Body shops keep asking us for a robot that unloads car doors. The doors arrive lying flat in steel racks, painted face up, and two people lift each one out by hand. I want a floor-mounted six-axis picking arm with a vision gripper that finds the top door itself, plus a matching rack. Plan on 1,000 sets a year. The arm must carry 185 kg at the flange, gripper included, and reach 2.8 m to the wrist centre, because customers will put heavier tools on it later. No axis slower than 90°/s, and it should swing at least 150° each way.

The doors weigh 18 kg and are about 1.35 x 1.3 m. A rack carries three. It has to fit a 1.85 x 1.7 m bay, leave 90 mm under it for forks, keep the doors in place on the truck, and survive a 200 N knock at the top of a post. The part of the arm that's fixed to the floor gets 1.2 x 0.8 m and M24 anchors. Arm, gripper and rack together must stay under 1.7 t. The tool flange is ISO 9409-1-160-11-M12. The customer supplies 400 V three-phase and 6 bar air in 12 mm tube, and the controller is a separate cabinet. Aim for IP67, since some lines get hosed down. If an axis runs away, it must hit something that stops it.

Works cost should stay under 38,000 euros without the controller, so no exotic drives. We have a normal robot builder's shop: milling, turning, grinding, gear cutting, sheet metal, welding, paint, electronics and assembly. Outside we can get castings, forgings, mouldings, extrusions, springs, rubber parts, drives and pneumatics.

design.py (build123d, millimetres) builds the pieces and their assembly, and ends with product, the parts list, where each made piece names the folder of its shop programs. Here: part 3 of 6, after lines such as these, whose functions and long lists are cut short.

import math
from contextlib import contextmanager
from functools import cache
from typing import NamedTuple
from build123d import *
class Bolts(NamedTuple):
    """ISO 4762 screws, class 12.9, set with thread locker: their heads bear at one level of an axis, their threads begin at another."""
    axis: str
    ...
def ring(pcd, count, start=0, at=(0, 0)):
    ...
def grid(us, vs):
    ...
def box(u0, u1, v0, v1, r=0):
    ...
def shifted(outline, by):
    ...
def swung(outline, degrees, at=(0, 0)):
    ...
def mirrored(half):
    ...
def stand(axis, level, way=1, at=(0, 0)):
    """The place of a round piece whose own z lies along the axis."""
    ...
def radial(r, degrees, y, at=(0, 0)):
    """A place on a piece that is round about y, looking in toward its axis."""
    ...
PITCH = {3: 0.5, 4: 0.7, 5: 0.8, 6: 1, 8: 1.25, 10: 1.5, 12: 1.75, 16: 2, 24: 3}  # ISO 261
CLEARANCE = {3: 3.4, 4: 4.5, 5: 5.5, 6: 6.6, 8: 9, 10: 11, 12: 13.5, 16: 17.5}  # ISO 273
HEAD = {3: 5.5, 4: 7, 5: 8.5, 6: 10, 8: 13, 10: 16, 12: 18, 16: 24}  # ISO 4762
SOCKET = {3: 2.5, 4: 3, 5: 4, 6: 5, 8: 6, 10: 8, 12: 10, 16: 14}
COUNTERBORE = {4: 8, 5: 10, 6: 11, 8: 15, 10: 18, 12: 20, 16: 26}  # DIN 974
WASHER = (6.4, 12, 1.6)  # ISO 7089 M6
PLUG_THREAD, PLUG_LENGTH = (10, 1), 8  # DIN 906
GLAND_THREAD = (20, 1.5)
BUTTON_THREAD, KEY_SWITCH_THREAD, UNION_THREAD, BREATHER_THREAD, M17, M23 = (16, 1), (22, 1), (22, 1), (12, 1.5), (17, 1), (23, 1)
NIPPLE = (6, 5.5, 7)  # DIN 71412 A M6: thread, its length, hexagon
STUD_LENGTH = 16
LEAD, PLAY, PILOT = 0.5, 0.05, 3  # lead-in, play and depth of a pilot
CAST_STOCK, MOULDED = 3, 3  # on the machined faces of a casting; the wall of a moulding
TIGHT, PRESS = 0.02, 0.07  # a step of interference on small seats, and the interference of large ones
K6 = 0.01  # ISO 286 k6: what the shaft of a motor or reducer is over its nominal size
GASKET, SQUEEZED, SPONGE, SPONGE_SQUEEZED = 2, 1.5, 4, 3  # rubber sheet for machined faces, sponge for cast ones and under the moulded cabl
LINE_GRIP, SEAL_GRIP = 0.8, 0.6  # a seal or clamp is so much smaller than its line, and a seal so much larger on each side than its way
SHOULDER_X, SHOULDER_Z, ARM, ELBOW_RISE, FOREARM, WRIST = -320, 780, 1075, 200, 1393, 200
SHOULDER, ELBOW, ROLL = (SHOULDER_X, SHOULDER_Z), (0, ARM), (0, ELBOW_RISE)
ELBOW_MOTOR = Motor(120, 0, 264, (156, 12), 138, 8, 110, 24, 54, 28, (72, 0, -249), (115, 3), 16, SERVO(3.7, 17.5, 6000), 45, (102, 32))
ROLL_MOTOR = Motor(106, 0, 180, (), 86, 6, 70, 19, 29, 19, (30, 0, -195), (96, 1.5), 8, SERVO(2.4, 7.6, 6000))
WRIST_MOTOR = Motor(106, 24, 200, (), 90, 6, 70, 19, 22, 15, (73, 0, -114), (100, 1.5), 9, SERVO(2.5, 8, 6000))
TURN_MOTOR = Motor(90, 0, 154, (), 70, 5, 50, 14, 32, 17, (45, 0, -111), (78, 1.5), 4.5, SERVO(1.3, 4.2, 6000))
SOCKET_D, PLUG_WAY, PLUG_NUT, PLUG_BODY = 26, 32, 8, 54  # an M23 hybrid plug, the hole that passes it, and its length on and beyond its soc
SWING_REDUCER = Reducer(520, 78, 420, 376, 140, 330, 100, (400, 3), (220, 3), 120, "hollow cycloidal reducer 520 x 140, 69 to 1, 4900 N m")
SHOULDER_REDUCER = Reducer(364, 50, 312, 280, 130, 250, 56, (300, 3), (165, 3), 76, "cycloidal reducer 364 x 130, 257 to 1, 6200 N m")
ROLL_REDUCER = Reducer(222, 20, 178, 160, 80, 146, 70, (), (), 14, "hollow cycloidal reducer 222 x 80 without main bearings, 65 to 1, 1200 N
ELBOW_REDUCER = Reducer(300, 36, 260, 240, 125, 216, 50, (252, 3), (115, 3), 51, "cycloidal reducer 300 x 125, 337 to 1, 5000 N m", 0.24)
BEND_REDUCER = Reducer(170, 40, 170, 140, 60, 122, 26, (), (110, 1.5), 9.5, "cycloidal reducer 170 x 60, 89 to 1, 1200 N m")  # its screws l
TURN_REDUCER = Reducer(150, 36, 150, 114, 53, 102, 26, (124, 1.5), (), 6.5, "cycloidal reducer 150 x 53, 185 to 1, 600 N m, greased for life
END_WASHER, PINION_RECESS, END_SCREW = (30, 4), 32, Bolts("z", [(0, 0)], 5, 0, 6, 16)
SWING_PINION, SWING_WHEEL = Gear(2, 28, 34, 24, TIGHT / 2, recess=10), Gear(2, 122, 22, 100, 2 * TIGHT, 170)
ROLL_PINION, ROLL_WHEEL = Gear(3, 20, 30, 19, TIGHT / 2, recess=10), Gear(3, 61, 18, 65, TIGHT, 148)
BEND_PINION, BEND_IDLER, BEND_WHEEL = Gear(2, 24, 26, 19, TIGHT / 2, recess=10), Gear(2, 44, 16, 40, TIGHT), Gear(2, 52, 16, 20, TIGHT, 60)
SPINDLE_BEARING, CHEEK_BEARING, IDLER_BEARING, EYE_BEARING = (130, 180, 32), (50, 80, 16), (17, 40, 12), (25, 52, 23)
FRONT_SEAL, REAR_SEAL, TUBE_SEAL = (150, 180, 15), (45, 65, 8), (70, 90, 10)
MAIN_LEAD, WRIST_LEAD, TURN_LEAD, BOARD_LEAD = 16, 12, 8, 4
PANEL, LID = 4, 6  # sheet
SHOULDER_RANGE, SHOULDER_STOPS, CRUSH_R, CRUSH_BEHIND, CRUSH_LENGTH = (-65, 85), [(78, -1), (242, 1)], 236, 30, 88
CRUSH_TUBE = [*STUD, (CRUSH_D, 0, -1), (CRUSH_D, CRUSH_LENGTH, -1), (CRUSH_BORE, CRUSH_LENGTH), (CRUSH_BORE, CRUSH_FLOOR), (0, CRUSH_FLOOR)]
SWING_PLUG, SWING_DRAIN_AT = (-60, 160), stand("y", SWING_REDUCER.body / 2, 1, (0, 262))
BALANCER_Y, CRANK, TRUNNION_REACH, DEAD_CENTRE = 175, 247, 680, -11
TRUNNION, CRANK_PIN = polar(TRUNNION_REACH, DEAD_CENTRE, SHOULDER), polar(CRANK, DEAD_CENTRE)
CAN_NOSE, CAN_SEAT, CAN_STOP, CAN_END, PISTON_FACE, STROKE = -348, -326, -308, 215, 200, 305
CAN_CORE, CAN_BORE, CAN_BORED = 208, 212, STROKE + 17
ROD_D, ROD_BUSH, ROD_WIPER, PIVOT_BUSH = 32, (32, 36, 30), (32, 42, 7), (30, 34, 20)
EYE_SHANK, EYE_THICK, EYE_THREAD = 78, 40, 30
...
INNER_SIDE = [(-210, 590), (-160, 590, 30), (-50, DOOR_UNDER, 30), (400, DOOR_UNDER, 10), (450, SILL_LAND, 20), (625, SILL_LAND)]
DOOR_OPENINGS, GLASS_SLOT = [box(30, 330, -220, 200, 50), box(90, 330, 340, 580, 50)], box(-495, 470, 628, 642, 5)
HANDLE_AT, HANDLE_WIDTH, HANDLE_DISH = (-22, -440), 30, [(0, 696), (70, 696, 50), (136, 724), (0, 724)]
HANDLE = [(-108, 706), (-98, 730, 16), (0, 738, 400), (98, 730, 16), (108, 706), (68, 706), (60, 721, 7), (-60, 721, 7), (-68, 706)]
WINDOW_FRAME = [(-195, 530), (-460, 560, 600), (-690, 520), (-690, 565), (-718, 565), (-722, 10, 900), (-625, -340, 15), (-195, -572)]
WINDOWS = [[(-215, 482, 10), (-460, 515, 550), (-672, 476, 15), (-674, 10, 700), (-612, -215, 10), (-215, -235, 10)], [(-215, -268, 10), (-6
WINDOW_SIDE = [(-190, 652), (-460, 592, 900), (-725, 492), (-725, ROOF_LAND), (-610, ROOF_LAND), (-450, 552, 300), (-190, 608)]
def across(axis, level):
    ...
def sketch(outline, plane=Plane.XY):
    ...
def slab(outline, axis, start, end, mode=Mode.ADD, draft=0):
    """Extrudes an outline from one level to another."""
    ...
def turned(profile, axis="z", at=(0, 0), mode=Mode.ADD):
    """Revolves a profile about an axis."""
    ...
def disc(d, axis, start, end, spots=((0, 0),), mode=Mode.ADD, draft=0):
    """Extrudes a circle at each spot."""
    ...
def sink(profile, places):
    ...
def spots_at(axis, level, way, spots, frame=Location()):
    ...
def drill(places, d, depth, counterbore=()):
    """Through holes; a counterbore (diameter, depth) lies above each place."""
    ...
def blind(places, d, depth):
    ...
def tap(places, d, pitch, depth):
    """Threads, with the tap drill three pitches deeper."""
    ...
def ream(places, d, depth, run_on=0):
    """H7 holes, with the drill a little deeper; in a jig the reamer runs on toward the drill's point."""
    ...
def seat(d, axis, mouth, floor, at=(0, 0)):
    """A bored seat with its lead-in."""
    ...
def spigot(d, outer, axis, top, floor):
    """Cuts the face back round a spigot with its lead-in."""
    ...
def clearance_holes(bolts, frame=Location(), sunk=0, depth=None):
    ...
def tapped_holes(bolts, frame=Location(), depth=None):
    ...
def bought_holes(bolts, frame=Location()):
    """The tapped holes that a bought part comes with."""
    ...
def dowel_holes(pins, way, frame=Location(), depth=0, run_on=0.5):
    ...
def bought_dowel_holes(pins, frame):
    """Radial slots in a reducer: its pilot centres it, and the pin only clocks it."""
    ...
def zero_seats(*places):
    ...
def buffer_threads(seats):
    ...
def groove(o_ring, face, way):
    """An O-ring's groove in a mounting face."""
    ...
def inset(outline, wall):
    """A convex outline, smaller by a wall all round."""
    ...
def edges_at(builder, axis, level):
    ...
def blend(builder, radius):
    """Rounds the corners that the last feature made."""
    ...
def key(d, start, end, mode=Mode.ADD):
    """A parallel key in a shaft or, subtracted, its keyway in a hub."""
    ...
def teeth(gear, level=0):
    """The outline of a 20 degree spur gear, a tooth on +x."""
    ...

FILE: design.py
def make_balancer_rod():
    with BuildPart() as rod:
        turned(ROD)
    return rod.part


def make_piston():
    with BuildPart() as piston:
        turned(PISTON)
        turned(box(GUIDE_RING[0], CAN_BORE, *PISTON_GROOVE), mode=Mode.SUBTRACT)
        drill(spots_at("z", PISTON[0][1], 1, PISTON_VENTS), PISTON_VENT_D, PISTON[4][1] - PISTON[0][1])
    return piston.part


def eye_casting():
    half = EYE_THICK / 2 + CAST_STOCK
    with BuildPart() as eye:
        slab(ROD_EYE, "z", half, -half, draft=1.2)
        disc(38, "z", half, -half, mode=Mode.SUBTRACT, draft=-2)
    return eye.part


def make_rod_eye():
    with BuildPart() as eye:
        add(eye_casting())
        slab(box(-EYE_SHANK, EYE_SHANK, -EYE_SHANK, EYE_SHANK), "z", -EYE_THICK / 2, EYE_THICK / 2, Mode.INTERSECT)
        seat(EYE_BEARING[1] - TIGHT, "z", EYE_THICK / 2, -EYE_BEARING[2] / 2)
        seat(46, "z", -EYE_THICK / 2, 1 - EYE_BEARING[2] / 2)
        tap([stand("x", EYE_SHANK, -1)], 24, PITCH[24], EYE_THREAD + 5)
        tap([EYE_SCREW_AT * Rot(180, 0, 0)], 6, PITCH[6], 11)
    return eye.part


def make_eye_spacer():
    with BuildPart() as spacer:
        turned(EYE_SPACER)
    return spacer.part


def tube(outer, inner, length):
    with BuildPart() as piece:
        with BuildSketch():
            Circle(outer / 2)
            if inner:
                Circle(inner / 2, mode=Mode.SUBTRACT)
        extrude(amount=length)
    return piece.part


def make_stop_sleeve():
    return tube(45, 33, SPRING_LENGTH + CAN_SEAT - CAN_STOP + PISTON[0][1] - STROKE)


def balancer_spring(outer, wire, length=SPRING_LENGTH):
    return tube(outer, outer - 2 * wire, length)


def make_outer_spring():
    return balancer_spring(*OUTER_SPRING)


def make_inner_spring():
    return balancer_spring(*INNER_SPRING)


def make_innermost_spring():
    return balancer_spring(*INNERMOST_SPRING, INNERMOST_LENGTH)


def make_trunnion_pin():
    with BuildPart() as pin:
        turned(TRUNNION_PIN)
        clearance_holes(TRUNNION_BOLTS)
        tap([stand("z", TRUNNION_BOLTS.head)], NIPPLE[0], PITCH[NIPPLE[0]], 8)
        drill([stand("y", -PIVOT_BUSH[0] / 2, 1, (0, GREASE_OUTLET))], GREASE_WAY - 2, PIVOT_BUSH[0])
        blind([stand("z", TRUNNION_BOLTS.head)], GREASE_WAY, GREASE_OUTLET + 2 - TRUNNION_BOLTS.head)
    return pin.part


def make_crank_pin():
    with BuildPart() as pin:
        turned(CRANK_PIN_PROFILE)
        clearance_holes(CRANK_BOLTS)
    return pin.part


# ======== lower arm


def arm_section(z, x0, x1, y0, y1, wall=0):
    near, far = (abs(y - ARM_PARTING) * math.tan(math.radians(ARM_DRAFT)) for y in (y0, y1))
    if wall:
        outline = [(x0 + near + wall, y0 + wall, 10), (x1 - near - wall, y0 + wall, 10), (x1 - far - wall, y1 - wall, 10), (x0 + far + wall, y1 - wall, 10)]
    else:
        outline = [(x0, ARM_PARTING), (x0 + near, y0, ARM_CORNER), (x1 - near, y0, ARM_CORNER), (x1, ARM_PARTING), (x1 - far, y1, 1.5 * ARM_CORNER), (x0 + far, y1, 1.5 * ARM_CORNER)]
    return sketch(outline, Plane.XY.offset(z))


@cache
def arm_skin():
    with BuildPart() as skin:
        loft([arm_section(*row) for row in ARM_ROWS])
        turned(HUB, "y")
        turned(ARM_HEAD, "y", ELBOW)
        blend(skin, 8)
        for side in (-1, 1):
            slab(CRANK_LUG, "y", BALANCER_Y + side * LUG_IN, BALANCER_Y + side * (LUG_OUT - 3))
            blend(skin, 3)
        disc(62, "y", BALANCER_Y + LUG_IN + 5, BALANCER_Y + LUG_OUT, [CRANK_PIN])
        for angle, way in SHOULDER_STOPS:
            slab(swung([(u, -way * (v + CRUSH_BEHIND), r) for u, v, r in STOP_LUG], angle), "y", *STOP_LUG_Y)
        with BuildPart():
            slab(CREST, "y", ARM_PARTING, CREST_TIP, draft=1.5)
            slab(CREST, "y", ARM_PARTING, CREST_TOP, draft=8)
            disc(340, "y", CREST_TIP, HEAD_RIM, [ELBOW], Mode.SUBTRACT, 17)
        slab(shifted(box(42, 103, -24, 24, 10), (ARM_CLAMP_AT.position.X, ARM_CLAMP_AT.position.Z)), "y", CLAMP_PAD - 18, CLAMP_PAD, draft=5)
    return skin.part


@cache
def arm_room():
    """The hollow of the beam and the rooms of both reducers."""
    with BuildPart() as room:
        loft([arm_section(*row, ARM_WALL) for row in ARM_ROWS])
        disc(416, "y", 0, 400, mode=Mode.SUBTRACT)
        disc(332, "y", 0, 400, [ELBOW], Mode.SUBTRACT)
        for window in ARM_WINDOWS:
            slab(window, "y", 290, 400)
        turned([(0, -20), (376, -20), (376, HUB_WEB, 6), (276, HUB_WEB), (274, HUB_WEB - PILOT), (160, HUB_WEB - PILOT), (150, HUB_WEB + 6), (0, HUB_WEB + 6)], "y")
        turned([(0, HUB_BACK), (236, HUB_BACK), (238, HUB_BACK - 3), (376, HUB_BACK - 3, 6), (366, 280, 10), (280, 296), (280, 350), (0, 350)], "y")
        turned([(0, 190), (305, 190), (305, 314, 40), (270, HEAD_WEB, 4), (240, HEAD_WEB), (238, HEAD_WEB - PILOT), (110, HEAD_WEB - PILOT), (100, HEAD_WEB + 8), (0, HEAD_WEB + 8)], "y", ELBOW)
        turned(box(148, 213, ELBOW_CARRIER_BOLTS.head, HEAD_FACE + 30), "y", ELBOW)
    return room.part

def make_lower_arm():
    with BuildPart() as arm:
        add(arm_skin())
        add(arm_room(), mode=Mode.SUBTRACT)
        seat(SHOULDER_REDUCER.carrier, "y", HUB_WEB - PILOT, HUB_WEB)
        seat(ELBOW_REDUCER.carrier, "y", HEAD_WEB - PILOT, HEAD_WEB, ELBOW)
        for bolts in (SHOULDER_CARRIER_BOLTS, ELBOW_CARRIER_BOLTS):
            clearance_holes(bolts)
        for bolts in (HUB_COVER_BOLTS, HEAD_COVER_BOLTS):
            tapped_holes(bolts)
        tapped_holes(CRANK_BOLTS, CRANK_PIN_AT)
        tapped_holes(CLAMP_BOLTS, ARM_CLAMP_AT)
        tapped_holes(GUARD_BOLTS, GUARD_AT, 24)
        ream([CRANK_PIN_AT], EYE_BEARING[0], 2 * LUG_OUT)
        dowel_holes(SHOULDER_CARRIER_DOWEL, 1)
        dowel_holes(ELBOW_CARRIER_DOWEL, 1, depth=16)
        zero_seats(radial(211, 45, 35), radial(162.7, 0, 246, ELBOW))
        tap(ARM_PLUGS_AT, *PLUG_THREAD, 30)
    return arm.part


def make_crush_tube():
    with BuildPart() as piece:
        turned(CRUSH_TUBE)
    return piece.part


@cache
def guard_room():
    with BuildPart() as room:
        turned(GUARD_ROOM, "y")
        slab(box(MOULDED - GUARD_HALF, GUARD_HALF - MOULDED, 0, HUB_FACE), "z", GUARD_FOOT, 300, Mode.INTERSECT, 1.5)
        disc(WASHER[1] + 1 + 2 * MOULDED, "z", 190, 300, GUARD_BOLTS.spots, Mode.SUBTRACT, -1)
    return room.part


def make_cable_guard():
    """Keeps hose and harness from being drawn in under the hub."""
    with BuildPart() as guard:
        turned(GUARD, "y")
        slab(box(-GUARD_HALF, GUARD_HALF, 0, HUB_FACE), "z", GUARD_FOOT, 300, Mode.INTERSECT, 1.5)
        add(guard_room(), mode=Mode.SUBTRACT)
        disc(WASHER[1] + 2, "z", GUARD_SEAT, 300, GUARD_BOLTS.spots, Mode.SUBTRACT, -1)  # the screws' wells
        drill(spots_at("z", GUARD_SEAT, -1, GUARD_BOLTS.spots), CLEARANCE[GUARD_BOLTS.m], 12)
    return guard.part


def round_cover(d, bolts, at):
    with BuildPart() as cover:
        disc(d, "z", 0, LID)
        clearance_holes(bolts, stand("y", bolts.face, 1, at).inverse())
        tapped_holes(SADDLE_BOLTS, depth=LID + 2)
    return cover.part


def make_hub_cover():
    return round_cover(HUB_COVER_D, HUB_COVER_BOLTS, (0, 0))


def make_head_cover():
    return round_cover(HEAD_COVER_D, HEAD_COVER_BOLTS, ELBOW)


# ======== elbow housing and axis 4


@cache
def elbow_skin():
    with BuildPart() as skin:
        loft([sketch(outline, across("y", y)) for y, outline in ELBOW_NECK])
        with BuildPart():
            turned([(0, CREST_TIP), (2 * FAN_R, CREST_TIP), (2 * FAN_R, ELBOW_DISC - 1), (260, ELBOW_DISC - 1), (260, ELBOW_DISC + 4), (0, ELBOW_DISC + 4)], "y")
            slab(FAN, "y", CREST_TIP, ELBOW_FACE, Mode.INTERSECT)
        disc(170, "y", 0, ELBOW_FACE, mode=Mode.SUBTRACT)  # the way of motor 3
        turned(ELBOW_FLANGE, "y")
        turned(ELBOW_TUBE, "x", ROLL)
        with BuildPart(mode=Mode.PRIVATE) as case:
            slab(shifted(GEAR_CASE, ROLL), "x", CASE_FRONT, CASE_FACE)
            fillet(edges_at(case, "x", CASE_FRONT), CASE_ROUND)
        add(case.part)
        slab(box(CASE_FRONT + 4, CASE_FACE - 3, 46, 96, 8), "y", DUCT_IN, DUCT_IN + 24)  # lug for the duct
        disc(34, "z", 255, POST_FOOT, POSTS[1:], draft=3)
        disc(38, "y", 60, SHELF_FAR, APRON_BOLTS.spots, draft=3)
    return skin.part


@cache
def elbow_room():
    with BuildPart() as room:
        loft([sketch(outline, across("y", y)) for y, outline in NECK_HOLLOW])
        disc(206, "x", -22, CASE_FLOOR, [ROLL], Mode.SUBTRACT)  # the rear bearing's wall
        turned([(0, -250), (172, -250), (172, -152), (166, -152), (166, -134), (172, -128), (172, -24), (166, -18), (166, -1), (172, -1), (172, REAR_BEARING_X - 8), (184, REAR_BEARING_X + 7),
                (184, CASE_FLOOR), (GEAR_POCKET_D, CASE_FLOOR), (GEAR_POCKET_D, 190), (0, 190)], "x", ROLL)
        slab(shifted(PINION_POCKET, ROLL), "x", ROLL_BACK, 190)
        slab(shifted(HARNESS_WAY, ROLL), "x", CASE_FRONT - 1, 190)
        disc(ELBOW_MOTOR.pilot - 8, "y", 190, 280)
    return room.part


def make_elbow_housing():
    with BuildPart() as housing:
        add(elbow_skin())
        add(elbow_room(), mode=Mode.SUBTRACT)
        seat(SPINDLE_BEARING[1] - PRESS, "x", HOUSING_FRONT, FRONT_BEARING_X + SPINDLE_BEARING[2], ROLL)
        seat(SPINDLE_BEARING[1] - PRESS, "x", REAR_BEARING_X + 5, REAR_BEARING_X - SPINDLE_BEARING[2], ROLL)
        seat(ROLL_PILOT, "x", CASE_FLOOR, CASE_FLOOR - PILOT, ROLL)
        seat(ELBOW_REDUCER.pilot, "y", ELBOW_FACE, ELBOW_FACE - PILOT)
        seat(ELBOW_MOTOR.pilot, "y", MOTOR_3_FACE, MOTOR_3_FACE + 5)
        for bolts in (ELBOW_CASE_BOLTS, ELBOW_MOTOR_BOLTS, DUCT_BOLTS, APRON_BOLTS):
            tapped_holes(bolts)
        for bolts, pins in ((GEAR_COVER_BOLTS, COVER_DOWELS), (ROLL_CASE_BOLTS, ROLL_CASE_DOWEL)):
            tapped_holes(bolts, Pos(0, 0, ELBOW_RISE))
            dowel_holes(pins, -1, Pos(0, 0, ELBOW_RISE))
        drill(spots_at("x", CASE_FACE, -1, shifted(COVER_DOWELS.spots + GEAR_COVER_BOLTS.spots[-4:], ROLL)), 6.8, 66)  # drilled through, for the fixture
        dowel_holes(ELBOW_CASE_DOWEL, -1)
        tap(spots_at("y", ELBOW_DISC, 1, ELBOW_PLUGS), *PLUG_THREAD, ELBOW_FACE - ELBOW_DISC)
        buffer_threads(ELBOW_BUFFERS_AT)
        zero_seats(radial(FAN_R, 0, 214), stand("y", 103, -1, (HOUSING_FRONT + 12, ELBOW_RISE)))
        tap(spots_at("z", POST_FOOT, -1, POSTS[1:]), 10, PITCH[10], STUD_LENGTH + 3)
    return housing.part


def gear_cover_casting(stock=0):
    with BuildPart() as cover:
        slab(GEAR_CASE, "x", CASE_FACE - CAST_STOCK, GEAR_COVER_FACE + stock, draft=1.5)
        for d, spot in ((REAR_SEAL[0], (0, 0)), (ROLL_MOTOR.pilot - 8, ROLL_MOTOR_SPOT)):
            disc(d, "x", CASE_FACE - CAST_STOCK, GEAR_COVER_FACE + stock, [spot], Mode.SUBTRACT, -2)
    return cover.part


def dowel_slot():
    """The cover's second dowel stands in a slot that points to the first."""
    first, second = (Vector(spot) for spot in COVER_DOWELS.spots)
    with BuildSketch(across("x", CASE_FACE)) as slot, Locations(second):
        SlotOverall(COVER_DOWELS.d + 2, COVER_DOWELS.d, rotation=Vector(1, 0).get_angle(second - first))
    return slot.sketch


def make_gear_cover():
    with BuildPart() as cover:
        add(gear_cover_casting())
        split(bisect_by=across("x", CASE_FACE))
        disc(REAR_SEAL[0] + 7, "x", CASE_FACE, GEAR_COVER_FACE, mode=Mode.SUBTRACT)
        slab(HARNESS_WAY, "x", CASE_FACE, GEAR_COVER_FACE, Mode.SUBTRACT)
        slab(inset(HARNESS_WAY, -SEAL_LEDGE), "x", SEAL_FLOOR, GEAR_COVER_FACE, Mode.SUBTRACT)
        seat(REAR_SEAL[1], "x", GEAR_COVER_FACE, GEAR_COVER_FACE - REAR_SEAL[2])
        seat(ROLL_MOTOR.pilot, "x", GEAR_COVER_FACE, CASE_FACE - 0.5, ROLL_MOTOR_SPOT)
        clearance_holes(GEAR_COVER_BOLTS)
        clearance_holes(ROLL_MOTOR_BOLTS, sunk=ROLL_MOTOR_BOLTS.head - CASE_FACE)
        for bolts in (CAP_BOLTS, KEEPER_BOLTS):
            tapped_holes(bolts)
        tapped_holes(ELBOW_JUNCTION_BOLTS, Pos(-PILLAR, 0, 0), PILLAR_STUD + 2)
        dowel_holes(COVER_DOWELS._replace(spots=COVER_DOWELS.spots[:1]), 1, run_on=0)
        extrude(dowel_slot(), DOWEL_SLOT_FLOOR - CASE_FACE, mode=Mode.SUBTRACT)
        tap(spots_at("x", GEAR_COVER_FACE, -1, ROLL_PLUGS), *PLUG_THREAD, 22)
    return cover.part


def make_seal_keeper():
    with BuildPart() as keeper:
        slab(SEAL_KEEPER, "x", KEEPER_BOLTS.face, KEEPER_BOLTS.head)
        slab(inset(HARNESS_WAY, 1), "x", KEEPER_BOLTS.face, KEEPER_BOLTS.head, Mode.SUBTRACT)
        clearance_holes(KEEPER_BOLTS)
    return keeper.part


@cache
def cap_body(wall=0):
    """The hood over the junction block and the barrel on it; with a wall, the room inside."""
    with BuildPart() as body:
        slab(inset(CABLE_CAP, wall), "x", GEAR_COVER_FACE, CAP_END - wall, draft=1)
        fillet(edges_at(body, "x", CAP_END - wall), 8 - wall)
        turned([(0, GEAR_COVER_FACE), (CAP_BARREL_D - 2 * wall, GEAR_COVER_FACE), (CAP_BARREL_D - 7 - 2 * wall, CAP_BARREL_END - wall, CAP_ROUND - wall), (0, CAP_BARREL_END - wall)], "x", CAP_BARREL_AT)
        blend(body, MOULDED + wall)
    return body.part


def make_cap_gasket():
    """It lies under the cap's rim and lugs, and is drawn free."""
    top = GEAR_COVER_FACE + SPONGE
    with BuildPart() as sheet:
        disc(18, "x", GEAR_COVER_FACE, top, CAP_BOLTS.spots)
        for wall, mode in ((0, Mode.ADD), (MOULDED, Mode.SUBTRACT)):
            slab(inset(CABLE_CAP, wall), "x", GEAR_COVER_FACE, top, mode)
            disc(CAP_BARREL_D - 2 * wall, "x", GEAR_COVER_FACE, top, [CAP_BARREL_AT], mode)
        clearance_holes(CAP_BOLTS._replace(head=top))
    return sheet.part


def make_cable_cap():
    with BuildPart() as cap:
        add(cap_body())
        disc(18, "x", GEAR_COVER_FACE, CAP_BOLTS.head, CAP_BOLTS.spots, draft=3)
        fillet([e for e in cap.edges(Select.NEW) if e in edges_at(cap, "x", CAP_BOLTS.head)], MOULDED / 2)
        add(cap_body(MOULDED), mode=Mode.SUBTRACT)
        disc(PLUG_WAY, "x", CAP_END - MOULDED, CAP_END, [spot for spot, _ in CAP_OUTLETS], Mode.SUBTRACT)
        clearance_holes(CAP_BOLTS)
        split(bisect_by=across("x", CAP_FOOT))
    return cap.part


@cache
def duct_skin():
    with BuildPart() as skin:
        slab(DUCT, "y", DUCT_IN, DUCT_OUT, draft=2)
        fillet(edges_at(skin, "y", DUCT_OUT), 7)
        disc(96, "y", DUCT_OUT + 1, DUCT_OUT - 10, [DUCT_BOSS], draft=8)
    return skin.part


@cache
def duct_room():
    with BuildPart() as room:
        slab(DUCT_HOLLOW, "y", DUCT_IN + 30, DUCT_OUT + 7)
        disc(82, "y", DUCT_OUT + 8, DUCT_OUT - 4, [DUCT_BOSS], draft=8)
    return room.part


def make_cable_duct():
    with BuildPart() as duct:
        add(duct_skin())
        add(duct_room(), mode=Mode.SUBTRACT)
        clearance_holes(DUCT_BOLTS, sunk=9)
    return duct.part


def make_spindle():
    with BuildPart() as spindle:
        turned(SPINDLE)
        clearance_holes(SPINDLE_BOLTS, SPINDLE_AT.inverse())
        tapped_holes(ROLL_CARRIER_BOLTS, SPINDLE_AT.inverse())
        for pins, way in ((SPINDLE_DOWEL, 1), (ROLL_CARRIER_DOWEL, -1)):
            dowel_holes(pins, way, SPINDLE_AT.inverse())
    return spindle.part


def make_preload_ring():
    with BuildPart() as piece:
        turned(PRELOAD_RING)
    return piece.part


def make_roll_tube():
    with BuildPart() as piece:
        turned(ROLL_TUBE)
    return piece.part


def gear_blank(gear):
    d, bore = gear.module * (gear.teeth + 2), gear.bore - gear.under
    if gear is BEND_IDLER:  # a shoulder for its bearing
        return [(bore, 0, -LEAD), (d, 0), (d, gear.width), (35, gear.width), (35, IDLER_BEARING[2]), (bore, IDLER_BEARING[2])]
    if gear.recess:
        return [(bore, 0, -LEAD), (d, 0), (d, gear.width), (PINION_RECESS, gear.width), (PINION_RECESS, gear.width - gear.recess, -0.6), (bore, gear.width - gear.recess)]
    return [(bore, 0, -LEAD), (d, 0), (d, gear.width), (bore, gear.width, -LEAD)]


def spur_gear(gear):
    tip_d = gear.module * (gear.teeth + 2)
    with BuildPart() as wheel:
        turned([(d + 2 * (d == tip_d), *rest) for d, *rest in gear_blank(gear)])
        extrude(teeth(gear, -1), 60, dir=(0, 0, 1), mode=Mode.INTERSECT)
        if gear is not BEND_IDLER:
            key(gear.bore, -1, 60, Mode.SUBTRACT)
        if gear is ROLL_WHEEL:  # the carrier's screws go in through its web
            drill(spots_at("z", 0, 1, ROLL_CARRIER_BOLTS.spots), COUNTERBORE[ROLL_CARRIER_BOLTS.m], gear.width)
        if gear.puller:
            tap(spots_at("z", 0, 1, ring(gear.puller, 2, 90)), 8, PITCH[8], gear.width + 3)
    return wheel.part


def make_end_washer():
    return tube(END_WASHER[0], CLEARANCE[END_SCREW.m], END_WASHER[1])


def make_swing_pinion():
    return spur_gear(SWING_PINION)


def make_swing_wheel():
    return spur_gear(SWING_WHEEL)


def make_roll_pinion():
    return spur_gear(ROLL_PINION)


def make_roll_wheel():
    return spur_gear(ROLL_WHEEL)


def make_bend_pinion():
    return spur_gear(BEND_PINION)


def make_bend_idler():
    return spur_gear(BEND_IDLER)


def make_bend_wheel():
    return spur_gear(BEND_WHEEL)


# ======== forearm and wrist


def make_forearm():
    with BuildPart() as forearm:
        turned(FOREARM_SKIN, "x")
        turned(FOREARM_HOLLOW, "x", mode=Mode.SUBTRACT)
        seat(196, "x", FOREARM_SKIN[-1][1], SPINDLE_FACE)
        spigot(WRIST_SPIGOT - PLAY, WRIST_D + 4, "x", NOSE_X - PILOT, NOSE_X)
        clearance_holes(WRIST_BOLTS, Pos(-FOREARM, 0, 0))
        tapped_holes(SPINDLE_BOLTS)
        dowel_holes(SPINDLE_DOWEL, -1)
        dowel_holes(WRIST_DOWEL, 1, Pos(-FOREARM, 0, 0))
        zero_seats(stand("y", 122, -1, (SPINDLE_FACE + 8, 0)))
    return forearm.part


@cache
def wrist_skin():
    with BuildPart() as skin:
        slab(CHEEK, "y", CHEEK_IN, CHEEK_FAR)
        slab(box(HORN_X, CHEEK_END, -71, 71, 6), "y", CHEEK_SEAT, CHEEK_IN)
        slab(WRIST_SECTION, "x", -100, WRIST_FACE, Mode.INTERSECT)
        turned(WRIST_BARREL, "x")
        disc(SCOOP_D, "z", -100, 100, [SCOOP], Mode.SUBTRACT)
        slab(box(0, CHEEK_END + 2, -100, 100), "y", CHEEK_SEAT, CHEEK_NEAR, Mode.SUBTRACT)
    return skin.part


@cache
def wrist_room():
    with BuildPart() as room:
        slab(MOTOR_POCKET, "y", -90, BEND_FACE + 3)
        disc(WRIST_MOTOR.width, "y", BEND_FACE, BEND_FACE + 3, [BEND_MOTOR], Mode.SUBTRACT)
        disc(62, "y", BEND_FACE - 20, GEAR_FLOOR + 10, [BEND_MOTOR])
        disc(32, "y", BEND_FACE - 30, GEAR_FLOOR + 10)
        disc(90, "x", 330, 460)  # motor 5's plug stands in it
        slab(CHEEK_POCKET, "y", GEAR_FLOOR, CHEEK_FAR + 30)
    return room.part


def make_wrist_housing():
    with BuildPart() as housing:
        add(wrist_skin())
        add(wrist_room(), mode=Mode.SUBTRACT)
        seat(BEND_REDUCER.carrier, "y", CHEEK_IN, BEND_FACE)
        seat(WRIST_MOTOR.pilot, "y", GEAR_FLOOR, BEND_FACE - 4, BEND_MOTOR)
        seat(WRIST_SPIGOT, "x", WRIST_FACE, WRIST_FACE - 4)
        clearance_holes(BEND_CARRIER_BOLTS, sunk=GEAR_FLOOR - BEND_CARRIER_BOLTS.head)
        clearance_holes(BEND_MOTOR_BOLTS, sunk=7)
        tapped_holes(WRIST_BOLTS, depth=24)
        for bolts in (CHEEK_BOLTS, FAR_LID_BOLTS):
            tapped_holes(bolts)
        ream(spots_at("y", GEAR_FLOOR, -1, IDLERS), IDLER_HOLE, 20)
        dowel_holes(CHEEK_DOWELS, 1, run_on=0)
        dowel_holes(BEND_CARRIER_DOWEL, 1, depth=17)
        dowel_holes(WRIST_DOWEL, -1)
        tap([place * Rot(180, 0, 0) for place in BEND_PLUGS_AT], *PLUG_THREAD, 13)
        zero_seats(stand("z", 67.2, -1, (0, GEAR_FLOOR - 9)))
    return housing.part


@cache
def cheek_casting():
    with BuildPart() as cheek:
        slab(CHEEK, "y", CHEEK_SEAT, CHEEK_NEAR, draft=2)
        slab(CHEEK_POCKET, "y", CHEEK_NEAR, CHEEK_FLOOR, Mode.SUBTRACT, 2)
        slab(box(195, 350, -55.5, 55.5, 25), "y", CHEEK_FLOOR, CHEEK_SEAT, Mode.SUBTRACT, 2)
        disc(68, "y", CHEEK_FLOOR, CHEEK_SEAT, mode=Mode.SUBTRACT, draft=2)
    return cheek.part


def make_support_cheek():
    with BuildPart() as cheek:
        add(cheek_casting())
        seat(CHEEK_BEARING[1] - TIGHT, "y", CHEEK_SEAT, STUB_END)
        clearance_holes(CHEEK_BOLTS, sunk=CHEEK_BOLTS.head - CHEEK_NEAR)
        for bolts in (NEAR_LID_BOLTS, LEAD_CLAMP_BOLTS):
            tapped_holes(bolts)
        dowel_holes(CHEEK_DOWELS, -1, run_on=0)
    return cheek.part


def make_lead_cassette():
    with BuildPart() as cassette:
        turned(CASSETTE, "y")
        slab(box(0, 60, -60, -32), "y", CHEEK_FLOOR - 2, CHEEK_NEAR, Mode.SUBTRACT, -2)  # the lead's way in
        slab(CASSETTE_TAIL, "y", CHEEK_FLOOR, CHEEK_FLOOR - 2)
        clearance_holes(LEAD_CLAMP_BOLTS)
    return cassette.part


def lead_bow(wall=0):
    half, crown = TURN_LEAD / 2 + wall, COIL_Y - TURN_LEAD / 2 + LINE_GRIP - wall
    return shifted(mirrored([(CHEEK_FLOOR - 2, -half - 0.2), (crown, 0.2 - half, half - 0.5)]), (0, LEAD_CLAMP_Z))


def make_lead_clamp():
    """A saddle that squeezes the lead onto the cassette's tail."""
    foot = CHEEK_FLOOR - 2
    with BuildPart() as clamp:
        slab(box(LEAD_CLAMP_BOLTS.head, foot, LEAD_CLAMP_Z - 20, LEAD_CLAMP_Z + 20), "x", 0, CHEEK_END)
        slab(lead_bow(2.5), "x", 0, CHEEK_END)
        slab(lead_bow(), "x", 0, CHEEK_END, Mode.SUBTRACT)
        slab(shifted(box(-9, 9, -17, 17, 3), (LEAD_CLAMP_X, LEAD_CLAMP_Z)), "y", foot, CHEEK_NEAR, Mode.INTERSECT, 1)
        clearance_holes(LEAD_CLAMP_BOLTS)
    return clamp.part


def make_wrist_lid():
    with BuildPart() as lid:
        slab(WRIST_LID, "z", 0, LID)
        drill(spots_at("z", 2, -1, LID_SPOTS), CLEARANCE[4], 2, (COUNTERBORE[4], LID - 2))
    return lid.part


@cache
def tilt_skin():
    with BuildPart() as skin:
        turned(TILT)
        turned(TILT_DRUM, "y")
        for side in (TILT_NEAR, TILT_FACE):
            slab(box(-100, 100, TILT_FOOT, 100), "y", side, 2 * side, Mode.SUBTRACT)
        disc(58, "y", TILT_NEAR, STUB_END, draft=2)
    return skin.part


@cache
def tilt_room():
    with BuildPart() as room:
        turned([(0, -190), (TILT_ROOM, -190), (TILT_ROOM, 46, 6), (0, 46)])
    return room.part


def make_tilt_housing():
    with BuildPart() as housing:
        add(tilt_skin())
        add(tilt_room(), mode=Mode.SUBTRACT)
        seat(BEND_REDUCER.pilot, "y", TILT_FACE, TILT_FACE - PILOT)
        seat(TILT_SEAT, "z", TILT_FOOT, TILT_FOOT + PILOT)
        spigot(CHEEK_BEARING[0] - TIGHT, 60, "y", STUB_END, CHEEK_SEAT)
        drill([stand("y", STUB_END)], 25, 32)
        for bolts in (BEND_CASE_BOLTS, TURN_CASE_BOLTS):
            tapped_holes(bolts)
        dowel_holes(BEND_CASE_DOWEL, -1)
        dowel_holes(TURN_CASE_DOWEL._replace(face=TILT_FOOT), 1, depth=9)
        zero_seats(stand("z", 72, -1))
    return housing.part


def make_motor_plate():
    with BuildPart() as plate:
        turned(MOTOR_PLATE)
        drill(spots_at("z", TURN_FACE - TILT_FOOT, 1, TURN_CASE_BOLTS.spots), CLEARANCE[6], TILT_FOOT - TURN_FACE)
        clearance_holes(TURN_MOTOR_BOLTS, Pos(0, 0, -TILT_FOOT), 4)
        dowel_holes(TURN_CASE_DOWEL._replace(face=0), -1)
        zero_seats(Rot(0, 0, 15) * stand("y", 77, -1, (0, -6)))
    return plate.part


def make_tool_flange():
    with BuildPart() as flange:
        turned(TOOL_FLANGE)
        clearance_holes(TURN_CARRIER_BOLTS)
        tapped_holes(TOOL_BOLTS, depth=29)
        dowel_holes(TOOL_DOWEL, 1, depth=26)
        dowel_holes(TURN_CARRIER_DOWEL, -1)
        zero_seats(Rot(0, 0, 15) * stand("y", 100, -1, (0, 5)))
    return flange.part


def make_idler_pin():
    with BuildPart() as pin:
        turned(IDLER_PIN)
    return pin.part


# ======== hose retractor


def make_retractor_post():
    with BuildPart() as post:
        turned(RETRACTOR_POST)
        tap([stand("z", SHELF - POST_FOOT, -1)], 8, PITCH[8], 18)
    return post.part

def make_retractor_shelf():
    with BuildPart() as shelf:
        slab(SHELF_PLAN, "z", SHELF, SHELF_TOP)
        slab([(100, SHELF), (SHELF_FAR, SHELF, SHELF_BEND), (SHELF_FAR, APRON_FOOT), (SHELF_FAR + LID, APRON_FOOT), (SHELF_FAR + LID, SHELF_TOP, SHELF_BEND + LID), (100, SHELF_TOP)], "x", *APRON_X)
        disc(GROMMET_HOLE, "y", SHELF_FAR, SHELF_FAR + LID, [APRON_WAY], Mode.SUBTRACT)
        for bolts in (POST_BOLTS, APRON_BOLTS, RETRACTOR_COVER_BOLTS, NOSE_BOLTS, END_BLOCK_BOLTS):
            clearance_holes(bolts)
        clearance_holes(FIXED_HOLDER_BOLTS, HOLDERS_AT[0])
        tapped_holes(TRUNK_GUIDE_BOLTS)
        tap(spots_at("z", SHELF_TOP, -1, [SLIDE_STOP]), 6, PITCH[6], 10)
    return shelf.part


def make_trunk_guide():
    apron, start = SHELF_FAR + LID, SHELF_FAR + 2 * LID + SHELF_BEND + 1
    with BuildPart() as guide:
        slab([(GUIDE_X, start), (GUIDE_X, apron, SHELF_BEND + LID), (GUIDE_FOOT, apron), (GUIDE_FOOT, apron + LID), (GUIDE_X + LID, apron + LID, SHELF_BEND), (GUIDE_X + LID, start)], "z", *GUIDE_SPAN)
        slab([(start, TRUNK_GUIDE[0][1], 50), *TRUNK_GUIDE, (start, GUIDE_SPAN[1])], "x", GUIDE_X, GUIDE_X + LID)
        clearance_holes(TRUNK_GUIDE_BOLTS)
        tapped_holes(SADDLE_BOLTS, GUIDE_SADDLE_AT, LID + 2)
    return guide.part


def make_retractor_cover():
    with BuildPart() as cover:
        slab(RETRACTOR_COVER, "x", NOSE_FACE + 0.5, COVER_BACK)
        tapped_holes(RETRACTOR_COVER_BOLTS, Pos(0, 0, -SHELF_TOP))
    return cover.part


def make_cover_strip():
    side = RETRACTOR_COVER[0][0]
    with BuildPart() as strip:
        slab(COVER_STRIP, "y", side, side - 3)
    return strip.part


@cache
def nose_body(wall=0):
    with BuildPart() as body:
        loft([sketch([(y0 + wall, 0), (y1 - wall, 0), (y1 - wall - 1.2, top - wall, r1 - wall), (y0 + wall + 1.2, top - wall, r0 - wall)], across("x", x)) for x, y0, y1, top, r0, r1 in NOSE_ROWS])
        slab([(NOSE_TIP + wall, 0), (NOSE_FACE - wall, 0), (NOSE_FACE - 1.25 * wall, 70), (NOSE_TIP + wall + 2, 70)], "y", -80, 80, Mode.INTERSECT)
    return body.part


def make_retractor_nose():
    with BuildPart() as nose:
        add(nose_body())
        with BuildPart(mode=Mode.SUBTRACT):
            add(nose_body(MOULDED))
            slab(box(NOSE_RIB - 2.2, NOSE_RIB - 0.4, -80, 80), "z", 0, 70, Mode.SUBTRACT, -0.55)
            disc(12, "z", 0, 70, NOSE_BOLTS.spots, Mode.SUBTRACT, -0.55)
        for y in NOSE_GROOVES:
            loft([sketch(box(NOSE_TIP - 1, NOSE_TIP + depth, y - half, y + half), across("z", z)) for z, depth, half in ((12, 1.4, 4), (70, 3, 6))], mode=Mode.SUBTRACT)
        disc(GUIDE_D + 0.1, "x", NOSE_FACE - 4, NOSE_FACE, [(GUIDE[0], GUIDE[1] - SHELF_TOP)], Mode.SUBTRACT, -1)
        disc(NOSE_BOLTS.m + 1.15, "z", 0, 53, NOSE_BOLTS.spots, Mode.SUBTRACT, 0.55)  # for the inserts
    return nose.part


def make_guide_rod():
    return tube(GUIDE_D, 0, SLIDER_BACK - NOSE_FACE + 32)


def make_retractor_spring():
    return tube(RETRACTOR_SPRING[0], RETRACTOR_SPRING[0] - 2 * RETRACTOR_SPRING[1], SLIDER_FRONT - NOSE_FACE)


def make_end_block():
    with BuildPart() as block:
        slab(END_BLOCK, "x", SLIDER_BACK, SLIDER_BACK + 20)
        seat(GUIDE_D + 0.1, "x", SLIDER_BACK, SLIDER_BACK + 12.2, GUIDE)
        tapped_holes(END_BLOCK_BOLTS)
    return block.part


def slider_casting(stock=0):
    with BuildPart() as slider:
        slab(SLIDER_PLAN, "z", SLIDER_UNDER - CAST_STOCK, SHELF_TOP + SLIDER_ARM - CAST_STOCK, draft=1.2)
        slab(SLIDER_PAD, "z", SLIDER_UNDER, SHELF_TOP + SLIDER_ARM + stock, draft=1.5)
        slab(SLIDER_BODY, "z", SLIDER_UNDER - CAST_STOCK, SLIDER_TOP, draft=1.5)
        fillet(edges_at(slider, "z", SLIDER_TOP), 2)
    return slider.part


def make_slider():
    with BuildPart() as slider:
        add(slider_casting())
        split(bisect_by=across("z", SLIDER_UNDER))
        for face in SLIDER_ENDS:
            slab(face, "z", SLIDER_UNDER, SLIDER_TOP, Mode.SUBTRACT)
        ream([stand("x", SLIDER_FRONT, 1, GUIDE)], SLIDER_BUSH[1], SLIDER_BACK - SLIDER_FRONT + 2)
        tap(spots_at("z", SLIDER_UNDER, 1, GLIDES), 6, PITCH[6], 10)
        tapped_holes(SLIDING_HOLDER_BOLTS, HOLDERS_AT[1], 21)
    return slider.part


# ======== gripper


def make_tool_adapter():
    with BuildPart() as adapter:
        turned(ADAPTER)
        clearance_holes(TOOL_BOLTS, sunk=TOOL_BOLTS.head - ADAPTER_UNDER)
        for bolts in (PEDESTAL_BOLTS, HOSE_ARM_BOLTS):
            tapped_holes(bolts)
        dowel_holes(TOOL_DOWEL, -1, run_on=0)
    return adapter.part


def make_pedestal_hub():
    with BuildPart() as hub:
        turned(PEDESTAL_HUB)
        clearance_holes(PEDESTAL_BOLTS)
    return hub.part


def make_gusset():
    with BuildPart() as gusset:
        slab(GUSSET, "y", -LID / 2, LID / 2)
    return gusset.part


def make_pedestal_sleeve():
    return tube(SLEEVE_D, SLEEVE_D - 10, SLEEVE_Z[1] - SLEEVE_Z[0])


def make_pedestal_disc():
    with BuildPart() as plate:
        turned(box(120, DISC_D, RAIL_TOP, DISC_TOP))
        clearance_holes(DISC_BOLTS)
        clearance_holes(BOX_POST_BOLTS[1])
    return plate.part


def frame_rail(length):
    with BuildPart() as rail:
        with BuildSketch(Plane.XY.offset(-length / 2)):
            RectangleRounded(RAIL, RAIL, 2)
            with PolarLocations(0, 4):
                Polygon(*T_SLOT[::-1], align=None, mode=Mode.SUBTRACT)
            Circle(3.4, mode=Mode.SUBTRACT)
        extrude(amount=length)
        tap([stand("z", -way * length / 2, way) for way in (1, -1)], 8, PITCH[8], 18)
    return rail.part


def make_long_rail():
    return frame_rail(2 * FRAME_Y - CUBE)


def make_cross_rail():
    return frame_rail(2 * FRAME_X - CUBE)


def make_corner_knuckle():
    with BuildPart() as knuckle:
        turned(KNUCKLE)
        slab(box(-KNUCKLE_D, CUBE / 2, -KNUCKLE_D, CUBE / 2), "z", -CUBE, CUBE, Mode.INTERSECT)
        for bolts, back in zip(CUBE_BOLTS, (KNUCKLE_D / 2, KNUCKLE_D / 2, KNUCKLE_TOP)):
            clearance_holes(bolts, sunk=back + abs(bolts.head))
    return knuckle.part


def pillar_profile(length, d=22):
    return [(0, 0), (d, 0, -0.5), (d, length, -0.5), (0, length)]


def pillar(profile):
    with BuildPart() as post:
        turned(profile)
        tap([stand("z", 0), stand("z", profile[-1][1], -1)], 8, PITCH[8], 20)
    return post.part


def make_corner_post():
    return pillar(CORNER_POST)


def make_box_post():
    return pillar(pillar_profile(BOX_TOP - DISC_TOP))


def make_box_spacer():
    with BuildPart() as spacer:
        turned(pillar_profile(BOX_FLOOR - RAIL_TOP))
        drill([stand("z", 0)], CLEARANCE[6], BOX_FLOOR - RAIL_TOP)
    return spacer.part


def make_cup_plate():
    with BuildPart() as plate:
        slab(CUP_PLATE_PLAN, "z", CUP_PLATE_TOP - CUP_PLATE, CUP_PLATE_TOP)
        for y0, y1 in ((-180, -15), (15, 180)):
            slab(box(-55, 55, y0, y1, 20), "z", CUP_PLATE_TOP - CUP_PLATE, CUP_PLATE_TOP, Mode.SUBTRACT)
        clearance_holes(CUP_PLATE_BOLTS)
        tap(spots_at("z", CUP_PLATE_TOP, -1, CUPS), *GLAND_THREAD, CUP_PLATE + 3)
    return plate.part


def make_scanner_bracket():
    with BuildPart() as bracket:
        slab(box(-78, 78, -408, RAIL_TOP, 5), "y", SCANNER_Y, SCANNER_Y + LID)
        for bolts in (BRACKET_BOLTS, SCANNER_BOLTS):
            clearance_holes(bolts)
    return bracket.part


def box_profile():
    """A finely ribbed extrusion with a screw channel in each corner."""
    with BuildPart() as profile:
        with BuildSketch(across("z", BOX_FOOT)):
            add(sketch(VALVE_BOX))
            with Locations(grid([BOX_X], BOX_RIBS)):
                Rectangle(2 * (BOX_HALF + BOX_RIB[1]), BOX_RIB[0])
            add(sketch(inset(VALVE_BOX, BOX_WALL)), mode=Mode.SUBTRACT)
            with Locations(BOX_CHANNELS):
                Circle(4.5)
        extrude(amount=BOX_TOP - BOX_FOOT)
    return profile.part


def make_valve_box():
    with BuildPart() as shell:
        add(box_profile())
        for bolts in (BOX_LID_BOLTS, BOX_FLOOR_BOLTS):
            tapped_holes(bolts)
    return shell.part


def make_box_floor():
    with BuildPart() as floor:
        slab(VALVE_BOX, "z", BOX_FLOOR, BOX_FOOT)
        slab(shifted(box(-45, 45, -11, 11, 6), (BOX_X, FRAME_Y)), "z", BOX_FLOOR, BOX_FOOT)
        slab(BOX_OUTLET, "z", BOX_FLOOR, BOX_FOOT, Mode.SUBTRACT)
        for bolts in (BOX_BOLTS, BOX_FLOOR_BOLTS):
            clearance_holes(bolts)
        tapped_holes(EJECTOR_BOLTS)
    return floor.part


def make_box_lid():
    x0, x1, (y0, y1), (x, y) = BOX_X - BOX_HALF, BOX_X + BOX_HALF, BOX_ENDS, BOX_POST
    with BuildPart() as lid:
        slab([(x1, y0, 5), (x1, y1, 5), (x0, y1, 5), (x0, y0 + 28, 8), (x - 17, y + 8, 10), (x - 7, y - 17, 10), (x0 + 8, y0, 8)], "z", BOX_TOP, BOX_LID_BOLTS.head)
        disc(LID_HOLE, "z", BOX_TOP, BOX_LID_BOLTS.head, [HOSE_END], Mode.SUBTRACT)
        for bolts in (BOX_LID_BOLTS, BOX_POST_BOLTS[0], GLAND_BOLTS):
            clearance_holes(bolts)
    return lid.part


def make_hose_arm():
    with BuildPart() as arm:
        slab(HOSE_ARM, "z", ADAPTER_UNDER - LID, ADAPTER_UNDER)
        disc(48, "z", ADAPTER_UNDER - LID, ADAPTER_UNDER, [HOSE_END], Mode.SUBTRACT)
        for bolts in (HOSE_ARM_BOLTS, SLEEVE_BOLTS):
            clearance_holes(bolts)
    return arm.part


def cuff_screws(d, floor):
    """Three places on a diameter, looking in toward a cuff's groove."""
    return [Rot(0, 0, 30 + 120 * k) * stand("x", d / 2, -1, (0, floor + CUFF_GROOVE)) for k in range(3)]


def make_hose_sleeve():
    with BuildPart() as sleeve:
        turned(HOSE_SLEEVE)
        tap(cuff_screws(max(HOSE_SLEEVE)[0], SLEEVE_FLOOR), 6, PITCH[6], 10)
        tapped_holes(SLEEVE_BOLTS, Pos(*HOSE_END, ADAPTER_UNDER).inverse())
    return sleeve.part


def make_box_gland():
    with BuildPart() as gland:
        turned(BOX_GLAND)
        tap(cuff_screws(max(BOX_GLAND)[0], GLAND_FLOOR), 6, PITCH[6], 13)
        tapped_holes(GLAND_BOLTS, Pos(*HOSE_END, GLAND_BOLTS.face).inverse())
    return gland.part


# ======== rack


def box_tube(section, length, mitred=False):
    width, height, wall = section
    with BuildPart() as bar:
        with BuildSketch(Plane.YZ):
            RectangleRounded(width, height, 2 * wall)
            RectangleRounded(width - 2 * wall, height - 2 * wall, wall, mode=Mode.SUBTRACT)
        extrude(amount=length / 2, both=True)
        if mitred:
            slab([(-length / 2 - 1, -width / 2 - 1), (length / 2 + 1, -width / 2 - 1), (0, (length - width) / 2)], "z", -height, height, Mode.INTERSECT)
    return bar.part


def make_rack_side():
    return box_tube(RIM, RACK_X, True)


def make_rack_end():
    return box_tube(RIM, RACK_Y, True)


def make_long_bar():
    return box_tube(BAR, RACK_X - 2 * RIM[0])


def make_cross_bar():
    return box_tube(BAR, RACK_PITCH - BAR[0])


def make_short_bar():
    return box_tube(BAR, SHORT_BAR)


def rack_post(top, levels=()):
    d, wall = RACK_POST
    with BuildPart() as post:
        turned(box(d - 2 * wall, d, RACK_FOOT + BAR[1], top))
        if levels:
            drill(spots_at("y", -d / 2, 1, grid([0], levels)), KEEPER_PIN[0] + 0.2, d)
    return post.part


def make_sill_post():
    return rack_post(POST_TOP, KEEPER_LEVELS)


def make_side_post():
    return rack_post(POST_TOP)


def make_door_rest():
    return rack_post(REST_TOP)


def make_rack_foot():
    top, sole = FOOT_WING
    with BuildPart() as foot:
        slab([(0, 0, 2 * PANEL + 1), (top, 0), (top, PANEL), (PANEL, PANEL, PANEL + 1), (PANEL, top), (0, top)], "z", 0, RACK_FOOT)
        for axis in "xy":
            slab([(sole, 0), (top, 0), (top, RACK_FOOT)], axis, 0, PANEL, Mode.SUBTRACT)
    return foot.part


# ======== bought parts


def make_door():
    """A hemmed skin on a hollow inner panel, with its window frame and handle."""
    under_skin = shifted(DOOR_SKIN, (0, -DOOR_HEM))
    with BuildPart() as door:
        slab(INNER_PANEL, "z", 400, 800)
        slab(under_skin + INNER_SIDE, "y", -800, 800, Mode.INTERSECT)
        with BuildPart(mode=Mode.SUBTRACT):
            slab(inset(INNER_PANEL, DOOR_WALL), "z", 400, 800)
            slab([(625, 800), (-210, 800)] + shifted(INNER_SIDE, (0, DOOR_WALL)), "y", -800, 800, Mode.INTERSECT)
            disc(140, "z", HANDLE_DISH[0][1] - DOOR_WALL, 800, [HANDLE_AT], Mode.SUBTRACT)
            for opening in DOOR_OPENINGS:
                slab(opening, "z", SILL_LAND, DOOR_UNDER + 2 * DOOR_WALL)
        with BuildPart():  # skin
            slab(DOOR_PLAN, "z", 400, 800)
            slab(DOOR_SKIN + under_skin[::-1], "y", -800, 800, Mode.INTERSECT)
        with BuildPart():  # window frame
            slab(WINDOW_FRAME, "z", 400, 800)
            slab(WINDOW_SIDE, "y", -800, 800, Mode.INTERSECT)
            for window in WINDOWS:
                slab(window, "z", 400, 800, Mode.SUBTRACT)
                with BuildPart(mode=Mode.SUBTRACT):
                    slab(inset(window, -GLASS_REBATE[0]), "z", 400, 800)
                    slab(shifted(WINDOW_SIDE[:3], (0, -GLASS_REBATE[1])) + [(-725, 800), (-190, 800)], "y", -800, 800, Mode.INTERSECT)
        slab(GLASS_SLOT, "x", -216, -190, Mode.SUBTRACT)
        turned(HANDLE_DISH, "z", HANDLE_AT, Mode.SUBTRACT)
        with BuildPart() as handle:
            sides = [HANDLE_AT[0] + side * HANDLE_WIDTH / 2 for side in (-1, 1)]
            slab(shifted(HANDLE, (HANDLE_AT[1], 0)), "x", *sides)
            fillet([e for x in sides for e in edges_at(handle, "x", x) if e.center().Z > HANDLE[0][1] + 1], 5)
        with BuildPart():  # pads
            disc(30, "z", DOOR_UNDER, 560, DOOR_PADS)
            slab(shifted(DOOR_SKIN, (0, -DOOR_PITCH)) + [(-210, 400), (625, 400)], "y", -800, 800, Mode.SUBTRACT)
    return door.part


@cache
def make_screw(m, length):
    with BuildPart() as screw:
        turned([(0, -length), (m, -length, -0.1 * m), (m, 0), (HEAD[m], 0), (HEAD[m], m, -0.1 * m), (0, m)])
        with BuildSketch(Plane.XY.offset(m)):
            RegularPolygon(SOCKET[m] / 2, 6, major_radius=False)
        extrude(amount=-0.55 * m, mode=Mode.SUBTRACT)
    return screw.part


def motor_levels(motor):
    """Where the stack ends, the rear bearing sits, and brake and shaft end."""
    return [-round(share * motor.length) for share in (0.6, 0.68, 0.86, 0.95)]


def motor_bearing_size(motor):
    return motor.shaft + 4, 2 * motor.shaft + 10, 10


def motor_socket(motor, turn=0):
    return Rot(0, 0, turn) * stand("x", motor.plug[0], 1, motor.plug[1:])


def motor_face_bolts(motor):
    return Bolts("z", ring(motor.pcd, 4, 45), 1, 0, motor.m, 11)


def make_motor_case(motor):
    _, shield, _, _ = motor_levels(motor)
    bore, (journal, outer, width) = motor.width - 10, motor_bearing_size(motor)
    neck = motor.tail and motor.tail[1] + 4 - motor.length
    back = [(bore, neck), (motor.tail[0] - 10, neck), (motor.tail[0] - 10, 4 - motor.length)] if motor.tail else [(bore, 4 - motor.length)]
    with BuildPart() as case:
        if motor.corner:
            slab(box(-motor.width / 2, motor.width / 2, -motor.width / 2, motor.width / 2, motor.corner), "z", -motor.length, 0)
        else:
            disc(motor.width, "z", -motor.length, 0)
        if motor.tail:
            turned(box(motor.tail[0], motor.width, -motor.length, motor.tail[1] - motor.length), mode=Mode.SUBTRACT)
        chamfer(edges_at(case, "z", -motor.length), 3)
        turned([(0, 0), (motor.pilot - PLAY, 0), (motor.pilot - PLAY, PILOT, -LEAD), (0, PILOT)])
        if not motor.corner:  # the seam of the brake's cover
            turned(box(motor.width - 2, motor.width + 2, shield - 2, shield), mode=Mode.SUBTRACT)
        disc(SOCKET_D if motor is TURN_MOTOR else M23[0], "x", motor.plug[0] - 30, motor.plug[0], [motor.plug[1:]])  # keyed socket for power, brake and resolver
        slab(shifted(box(-44, -16, -14, 14, 3), motor.plug), "z", motor.plug[2] - 14, motor.plug[2] + 15)
        if motor is TURN_MOTOR:
            disc(M17[0], "x", motor.plug[0] - 8, motor.plug[0], [motor.plug[1:]], Mode.SUBTRACT)
        if motor.flange:
            size, thick, *corner = motor.flange
            if corner:
                slab(swung(box(-size / 2, size / 2, -size / 2, size / 2, *corner), 45), "z", -thick, 0)
            else:
                disc(size, "z", -thick, 0)
            disc(CLEARANCE[motor.m], "z", -thick, 0, ring(motor.pcd, 4, motor.first_hole), Mode.SUBTRACT)
        else:
            bought_holes(motor_face_bolts(motor))
        groove(motor.o_ring, 0, -1)
        turned([(0, PILOT), (journal + 1, PILOT), (journal + 1, -4), (outer, -4), (outer, -4 - width), (bore, -4 - width), (bore, shield + width), (outer, shield + width), (outer, shield),
                (bore, shield), *back, (0, 4 - motor.length)], mode=Mode.SUBTRACT)
    return case.part


def make_motor_stator(motor):
    with BuildPart() as stator:
        turned(box(round(0.58 * motor.width) + 2, motor.width - 10, motor_levels(motor)[0], -17, 3))
    return stator.part


def make_motor_rotor(motor):
    stack, shield, _, tail = motor_levels(motor)
    (journal, _, width), magnets = motor_bearing_size(motor), round(0.58 * motor.width)
    with BuildPart() as rotor:
        turned([(0, tail), (journal - PLAY, tail), (journal - PLAY, shield + width + PLAY), (journal + 6, shield + width + PLAY), (journal + 6, stack + 4), (magnets, stack + 4), (magnets, -21), (journal + 6, -21),
                (journal + 6, -4 - width - PLAY), (journal - PLAY, -4 - width - PLAY), (journal - PLAY, motor.shaft_length - motor.seat), (motor.shaft + K6, motor.shaft_length - motor.seat),
                (motor.shaft + K6, motor.shaft_length, -1), (0, motor.shaft_length)])
        key(motor.shaft, motor.shaft_length - motor.seat + 1, motor.shaft_length - 1)
        bought_holes(END_SCREW, Pos(0, 0, motor.shaft_length))
    return rotor.part


def make_motor_bearing(motor):
    journal, outer, width = motor_bearing_size(motor)
    return tube(outer, journal, width)


def make_motor_brake(motor):
    _, shield, end, _ = motor_levels(motor)
    with BuildPart() as brake:
        turned(box(motor.shaft + 5, motor.width - 16, end, shield, -1))
    return brake.part


def make_motor_resolver(motor):
    with BuildPart() as resolver:
        turned(box(motor.shaft + 5, motor.shaft + 36, 4 - motor.length, motor_levels(motor)[2] - 2, -1))
    return resolver.part


def reducer_levels(reducer):
    """The levels between which the rear bearing, the discs, the front bearing and the seal lie."""
    return [round(share * reducer.length) for share in (0.08, 0.24, 0.64)] + [round(0.64 * reducer.length) + round(0.24 * reducer.length) - round(0.08 * reducer.length), reducer.length - 5]


def make_reducer_case(reducer, bolts, pins, place):
    (_, b, c, _, end), head = reducer_levels(reducer), abs(bolts.head - tuple(place.position)["xyz".index(bolts.axis)])
    step = [(reducer.d, reducer.flange, -1), (reducer.body, reducer.flange)] if reducer.body < reducer.d else []
    spots = [tuple(p.position)[:2] for p in spots_at(bolts.axis, 0, 1, bolts.spots, place.inverse())]
    with BuildPart() as case:
        turned([(reducer.bore, LEAD - PILOT), (reducer.pilot - PLAY, LEAD - PILOT, -LEAD), (reducer.pilot - PLAY, 0), (reducer.d, 0, -1), *step, (reducer.body, end, -1), (reducer.bore, end)])
        turned(box(reducer.bore - 6, reducer.bore, b, c))  # the ring of pins, between the bearings
        disc(CLEARANCE[bolts.m], "z", 0, head, spots, Mode.SUBTRACT)
        if reducer.case_ring:
            groove(reducer.case_ring, 0, 1)
        else:  # driven through its carrier, so closed at the back
            disc(reducer.bore + 1, "z", LEAD - PILOT, LEAD)
        if head < reducer.flange:  # the screws stand between ribs
            with Locations((0, 0, head)), PolarLocations(reducer.d / 2, len(spots), 180 / len(spots)):
                Box(66, 32, reducer.flange, align=(Align.CENTER, Align.CENTER, Align.MIN), mode=Mode.SUBTRACT)
        elif not step:
            disc(COUNTERBORE[bolts.m], "z", head, end, spots, Mode.SUBTRACT)
        bought_dowel_holes(pins, place.inverse())
        if reducer is SWING_REDUCER:
            sink(box(0, PLUG_THREAD[0], -24, 0), [place.inverse() * SWING_DRAIN_AT])
        if reducer is TURN_REDUCER:  # the seams of its pin ring
            for z in (b, c):
                turned(box(reducer.d - 2, reducer.d + 2, z - 1, z + 1), mode=Mode.SUBTRACT)
    return case.part


def make_roll_reducer_case():
    """It lies sunk in the housing, on the front of its flange."""
    reducer, (_, b, c, d, _) = ROLL_REDUCER, reducer_levels(ROLL_REDUCER)
    with BuildPart() as case:
        turned([(reducer.bore, 0), (reducer.d, 0, -1), (reducer.d, reducer.flange, -1), (ROLL_PILOT - PLAY, reducer.flange), (ROLL_PILOT - PLAY, reducer.flange + PILOT - LEAD, -LEAD),
                (reducer.body, reducer.flange + PILOT - LEAD), (reducer.body, d, -1), (reducer.bore, d), (reducer.bore, c), (reducer.bore - 6, c), (reducer.bore - 6, b), (reducer.bore, b)])
        sink(box(0, CLEARANCE[ROLL_CASE_BOLTS.m], 0, reducer.flange), spots_at("z", 0, 1, ROLL_CASE_BOLTS.spots))
        bought_dowel_holes(ROLL_CASE_DOWEL, ROLL_REDUCER_AT.inverse())
    return case.part


def carrier_pins(reducer):
    return ring((reducer.carrier + reducer.shaft) / 2, 12 if reducer is ROLL_REDUCER else 6), round((reducer.carrier - reducer.shaft) / 5)


def make_reducer_carrier(reducer, bolts, pins, place):
    a, b, c, d, _ = reducer_levels(reducer)
    outer, land, (spots, pin) = reducer.carrier - PLAY, reducer.carrier - 10 - PLAY, carrier_pins(reducer)
    with BuildPart() as carrier:
        turned([(reducer.shaft + 0.1, 1), (outer, 1), (outer, a - PLAY), (land, a - PLAY), (land, b), (reducer.shaft + 0.1, b)])
        disc(pin, "z", b, c, spots)
        turned([(reducer.shaft + 0.1, c), (land, c), (land, d + PLAY), (outer, d + PLAY), (outer, reducer.length, -LEAD), (reducer.shaft + 0.1, reducer.length)])
        if reducer.carrier_ring:
            groove(reducer.carrier_ring, reducer.length, -1)
        if reducer is TURN_REDUCER:  # closed toward the tool
            disc(reducer.shaft + 1, "z", reducer.length - 3, reducer.length)
        if reducer is ROLL_REDUCER:  # screwed on from behind, through its pins
            disc(CLEARANCE[bolts.m], "z", 0, reducer.length, spots, Mode.SUBTRACT)
        else:
            bought_holes(bolts, place.inverse())
        bought_dowel_holes(pins, place.inverse())
    return carrier.part


def make_reducer_disc(reducer):
    """A cycloidal disc."""
    _, b, c, _, _ = reducer_levels(reducer)
    spots, pin = carrier_pins(reducer)
    with BuildPart() as plate:
        disc(reducer.bore - 8.5, "z", 0.5, (c - b) / 2 - 0.5, [(1, 0)])
        disc(reducer.shaft + 10.5, "z", 0, c, [(1, 0)], Mode.SUBTRACT)
        disc(pin + 2, "z", 0, c, shifted(spots, (1, 0)), Mode.SUBTRACT)
    return plate.part


def make_reducer_bearing(reducer):
    a, b, *_ = reducer_levels(reducer)
    return tube(reducer.bore, reducer.carrier - 10, b - a)


def make_reducer_seal(reducer):
    *_, d, end = reducer_levels(reducer)
    width, section = end - d - 1, reducer.bore - reducer.carrier
    with BuildPart() as seal:  # the lip is drawn free, and presses on the carrier
        turned([(reducer.bore, 0), (reducer.bore, width), (reducer.carrier + section / 4, width), (reducer.carrier - section / 6, width / 2), (reducer.carrier + section / 4, 0)])
    return seal.part


def make_reducer_shaft(reducer, motor=None, wheel=None, level=0, hollow=0):
    """The input shaft, with a keyed socket for a motor or a keyed seat for a wheel."""
    _, b, c, d, _ = reducer_levels(reducer)
    with BuildPart() as shaft:
        disc(reducer.shaft, "z", 2, d)
        disc(reducer.shaft + 8, "z", b + PLAY, c - PLAY)
        if motor:
            disc(motor.shaft + PLAY, "z", 0, motor.seat + 4, mode=Mode.SUBTRACT)
            key(motor.shaft, 0, motor.seat + 4, Mode.SUBTRACT)
        else:
            disc(reducer.shaft, "z", b, level if level > 0 else level + wheel.width)
            disc(wheel.bore + K6, "z", level, level + wheel.width)
            key(wheel.bore, level + 1, level + wheel.width - 1)
        if hollow:
            disc(hollow, "z", level, d, mode=Mode.SUBTRACT)
    return shaft.part
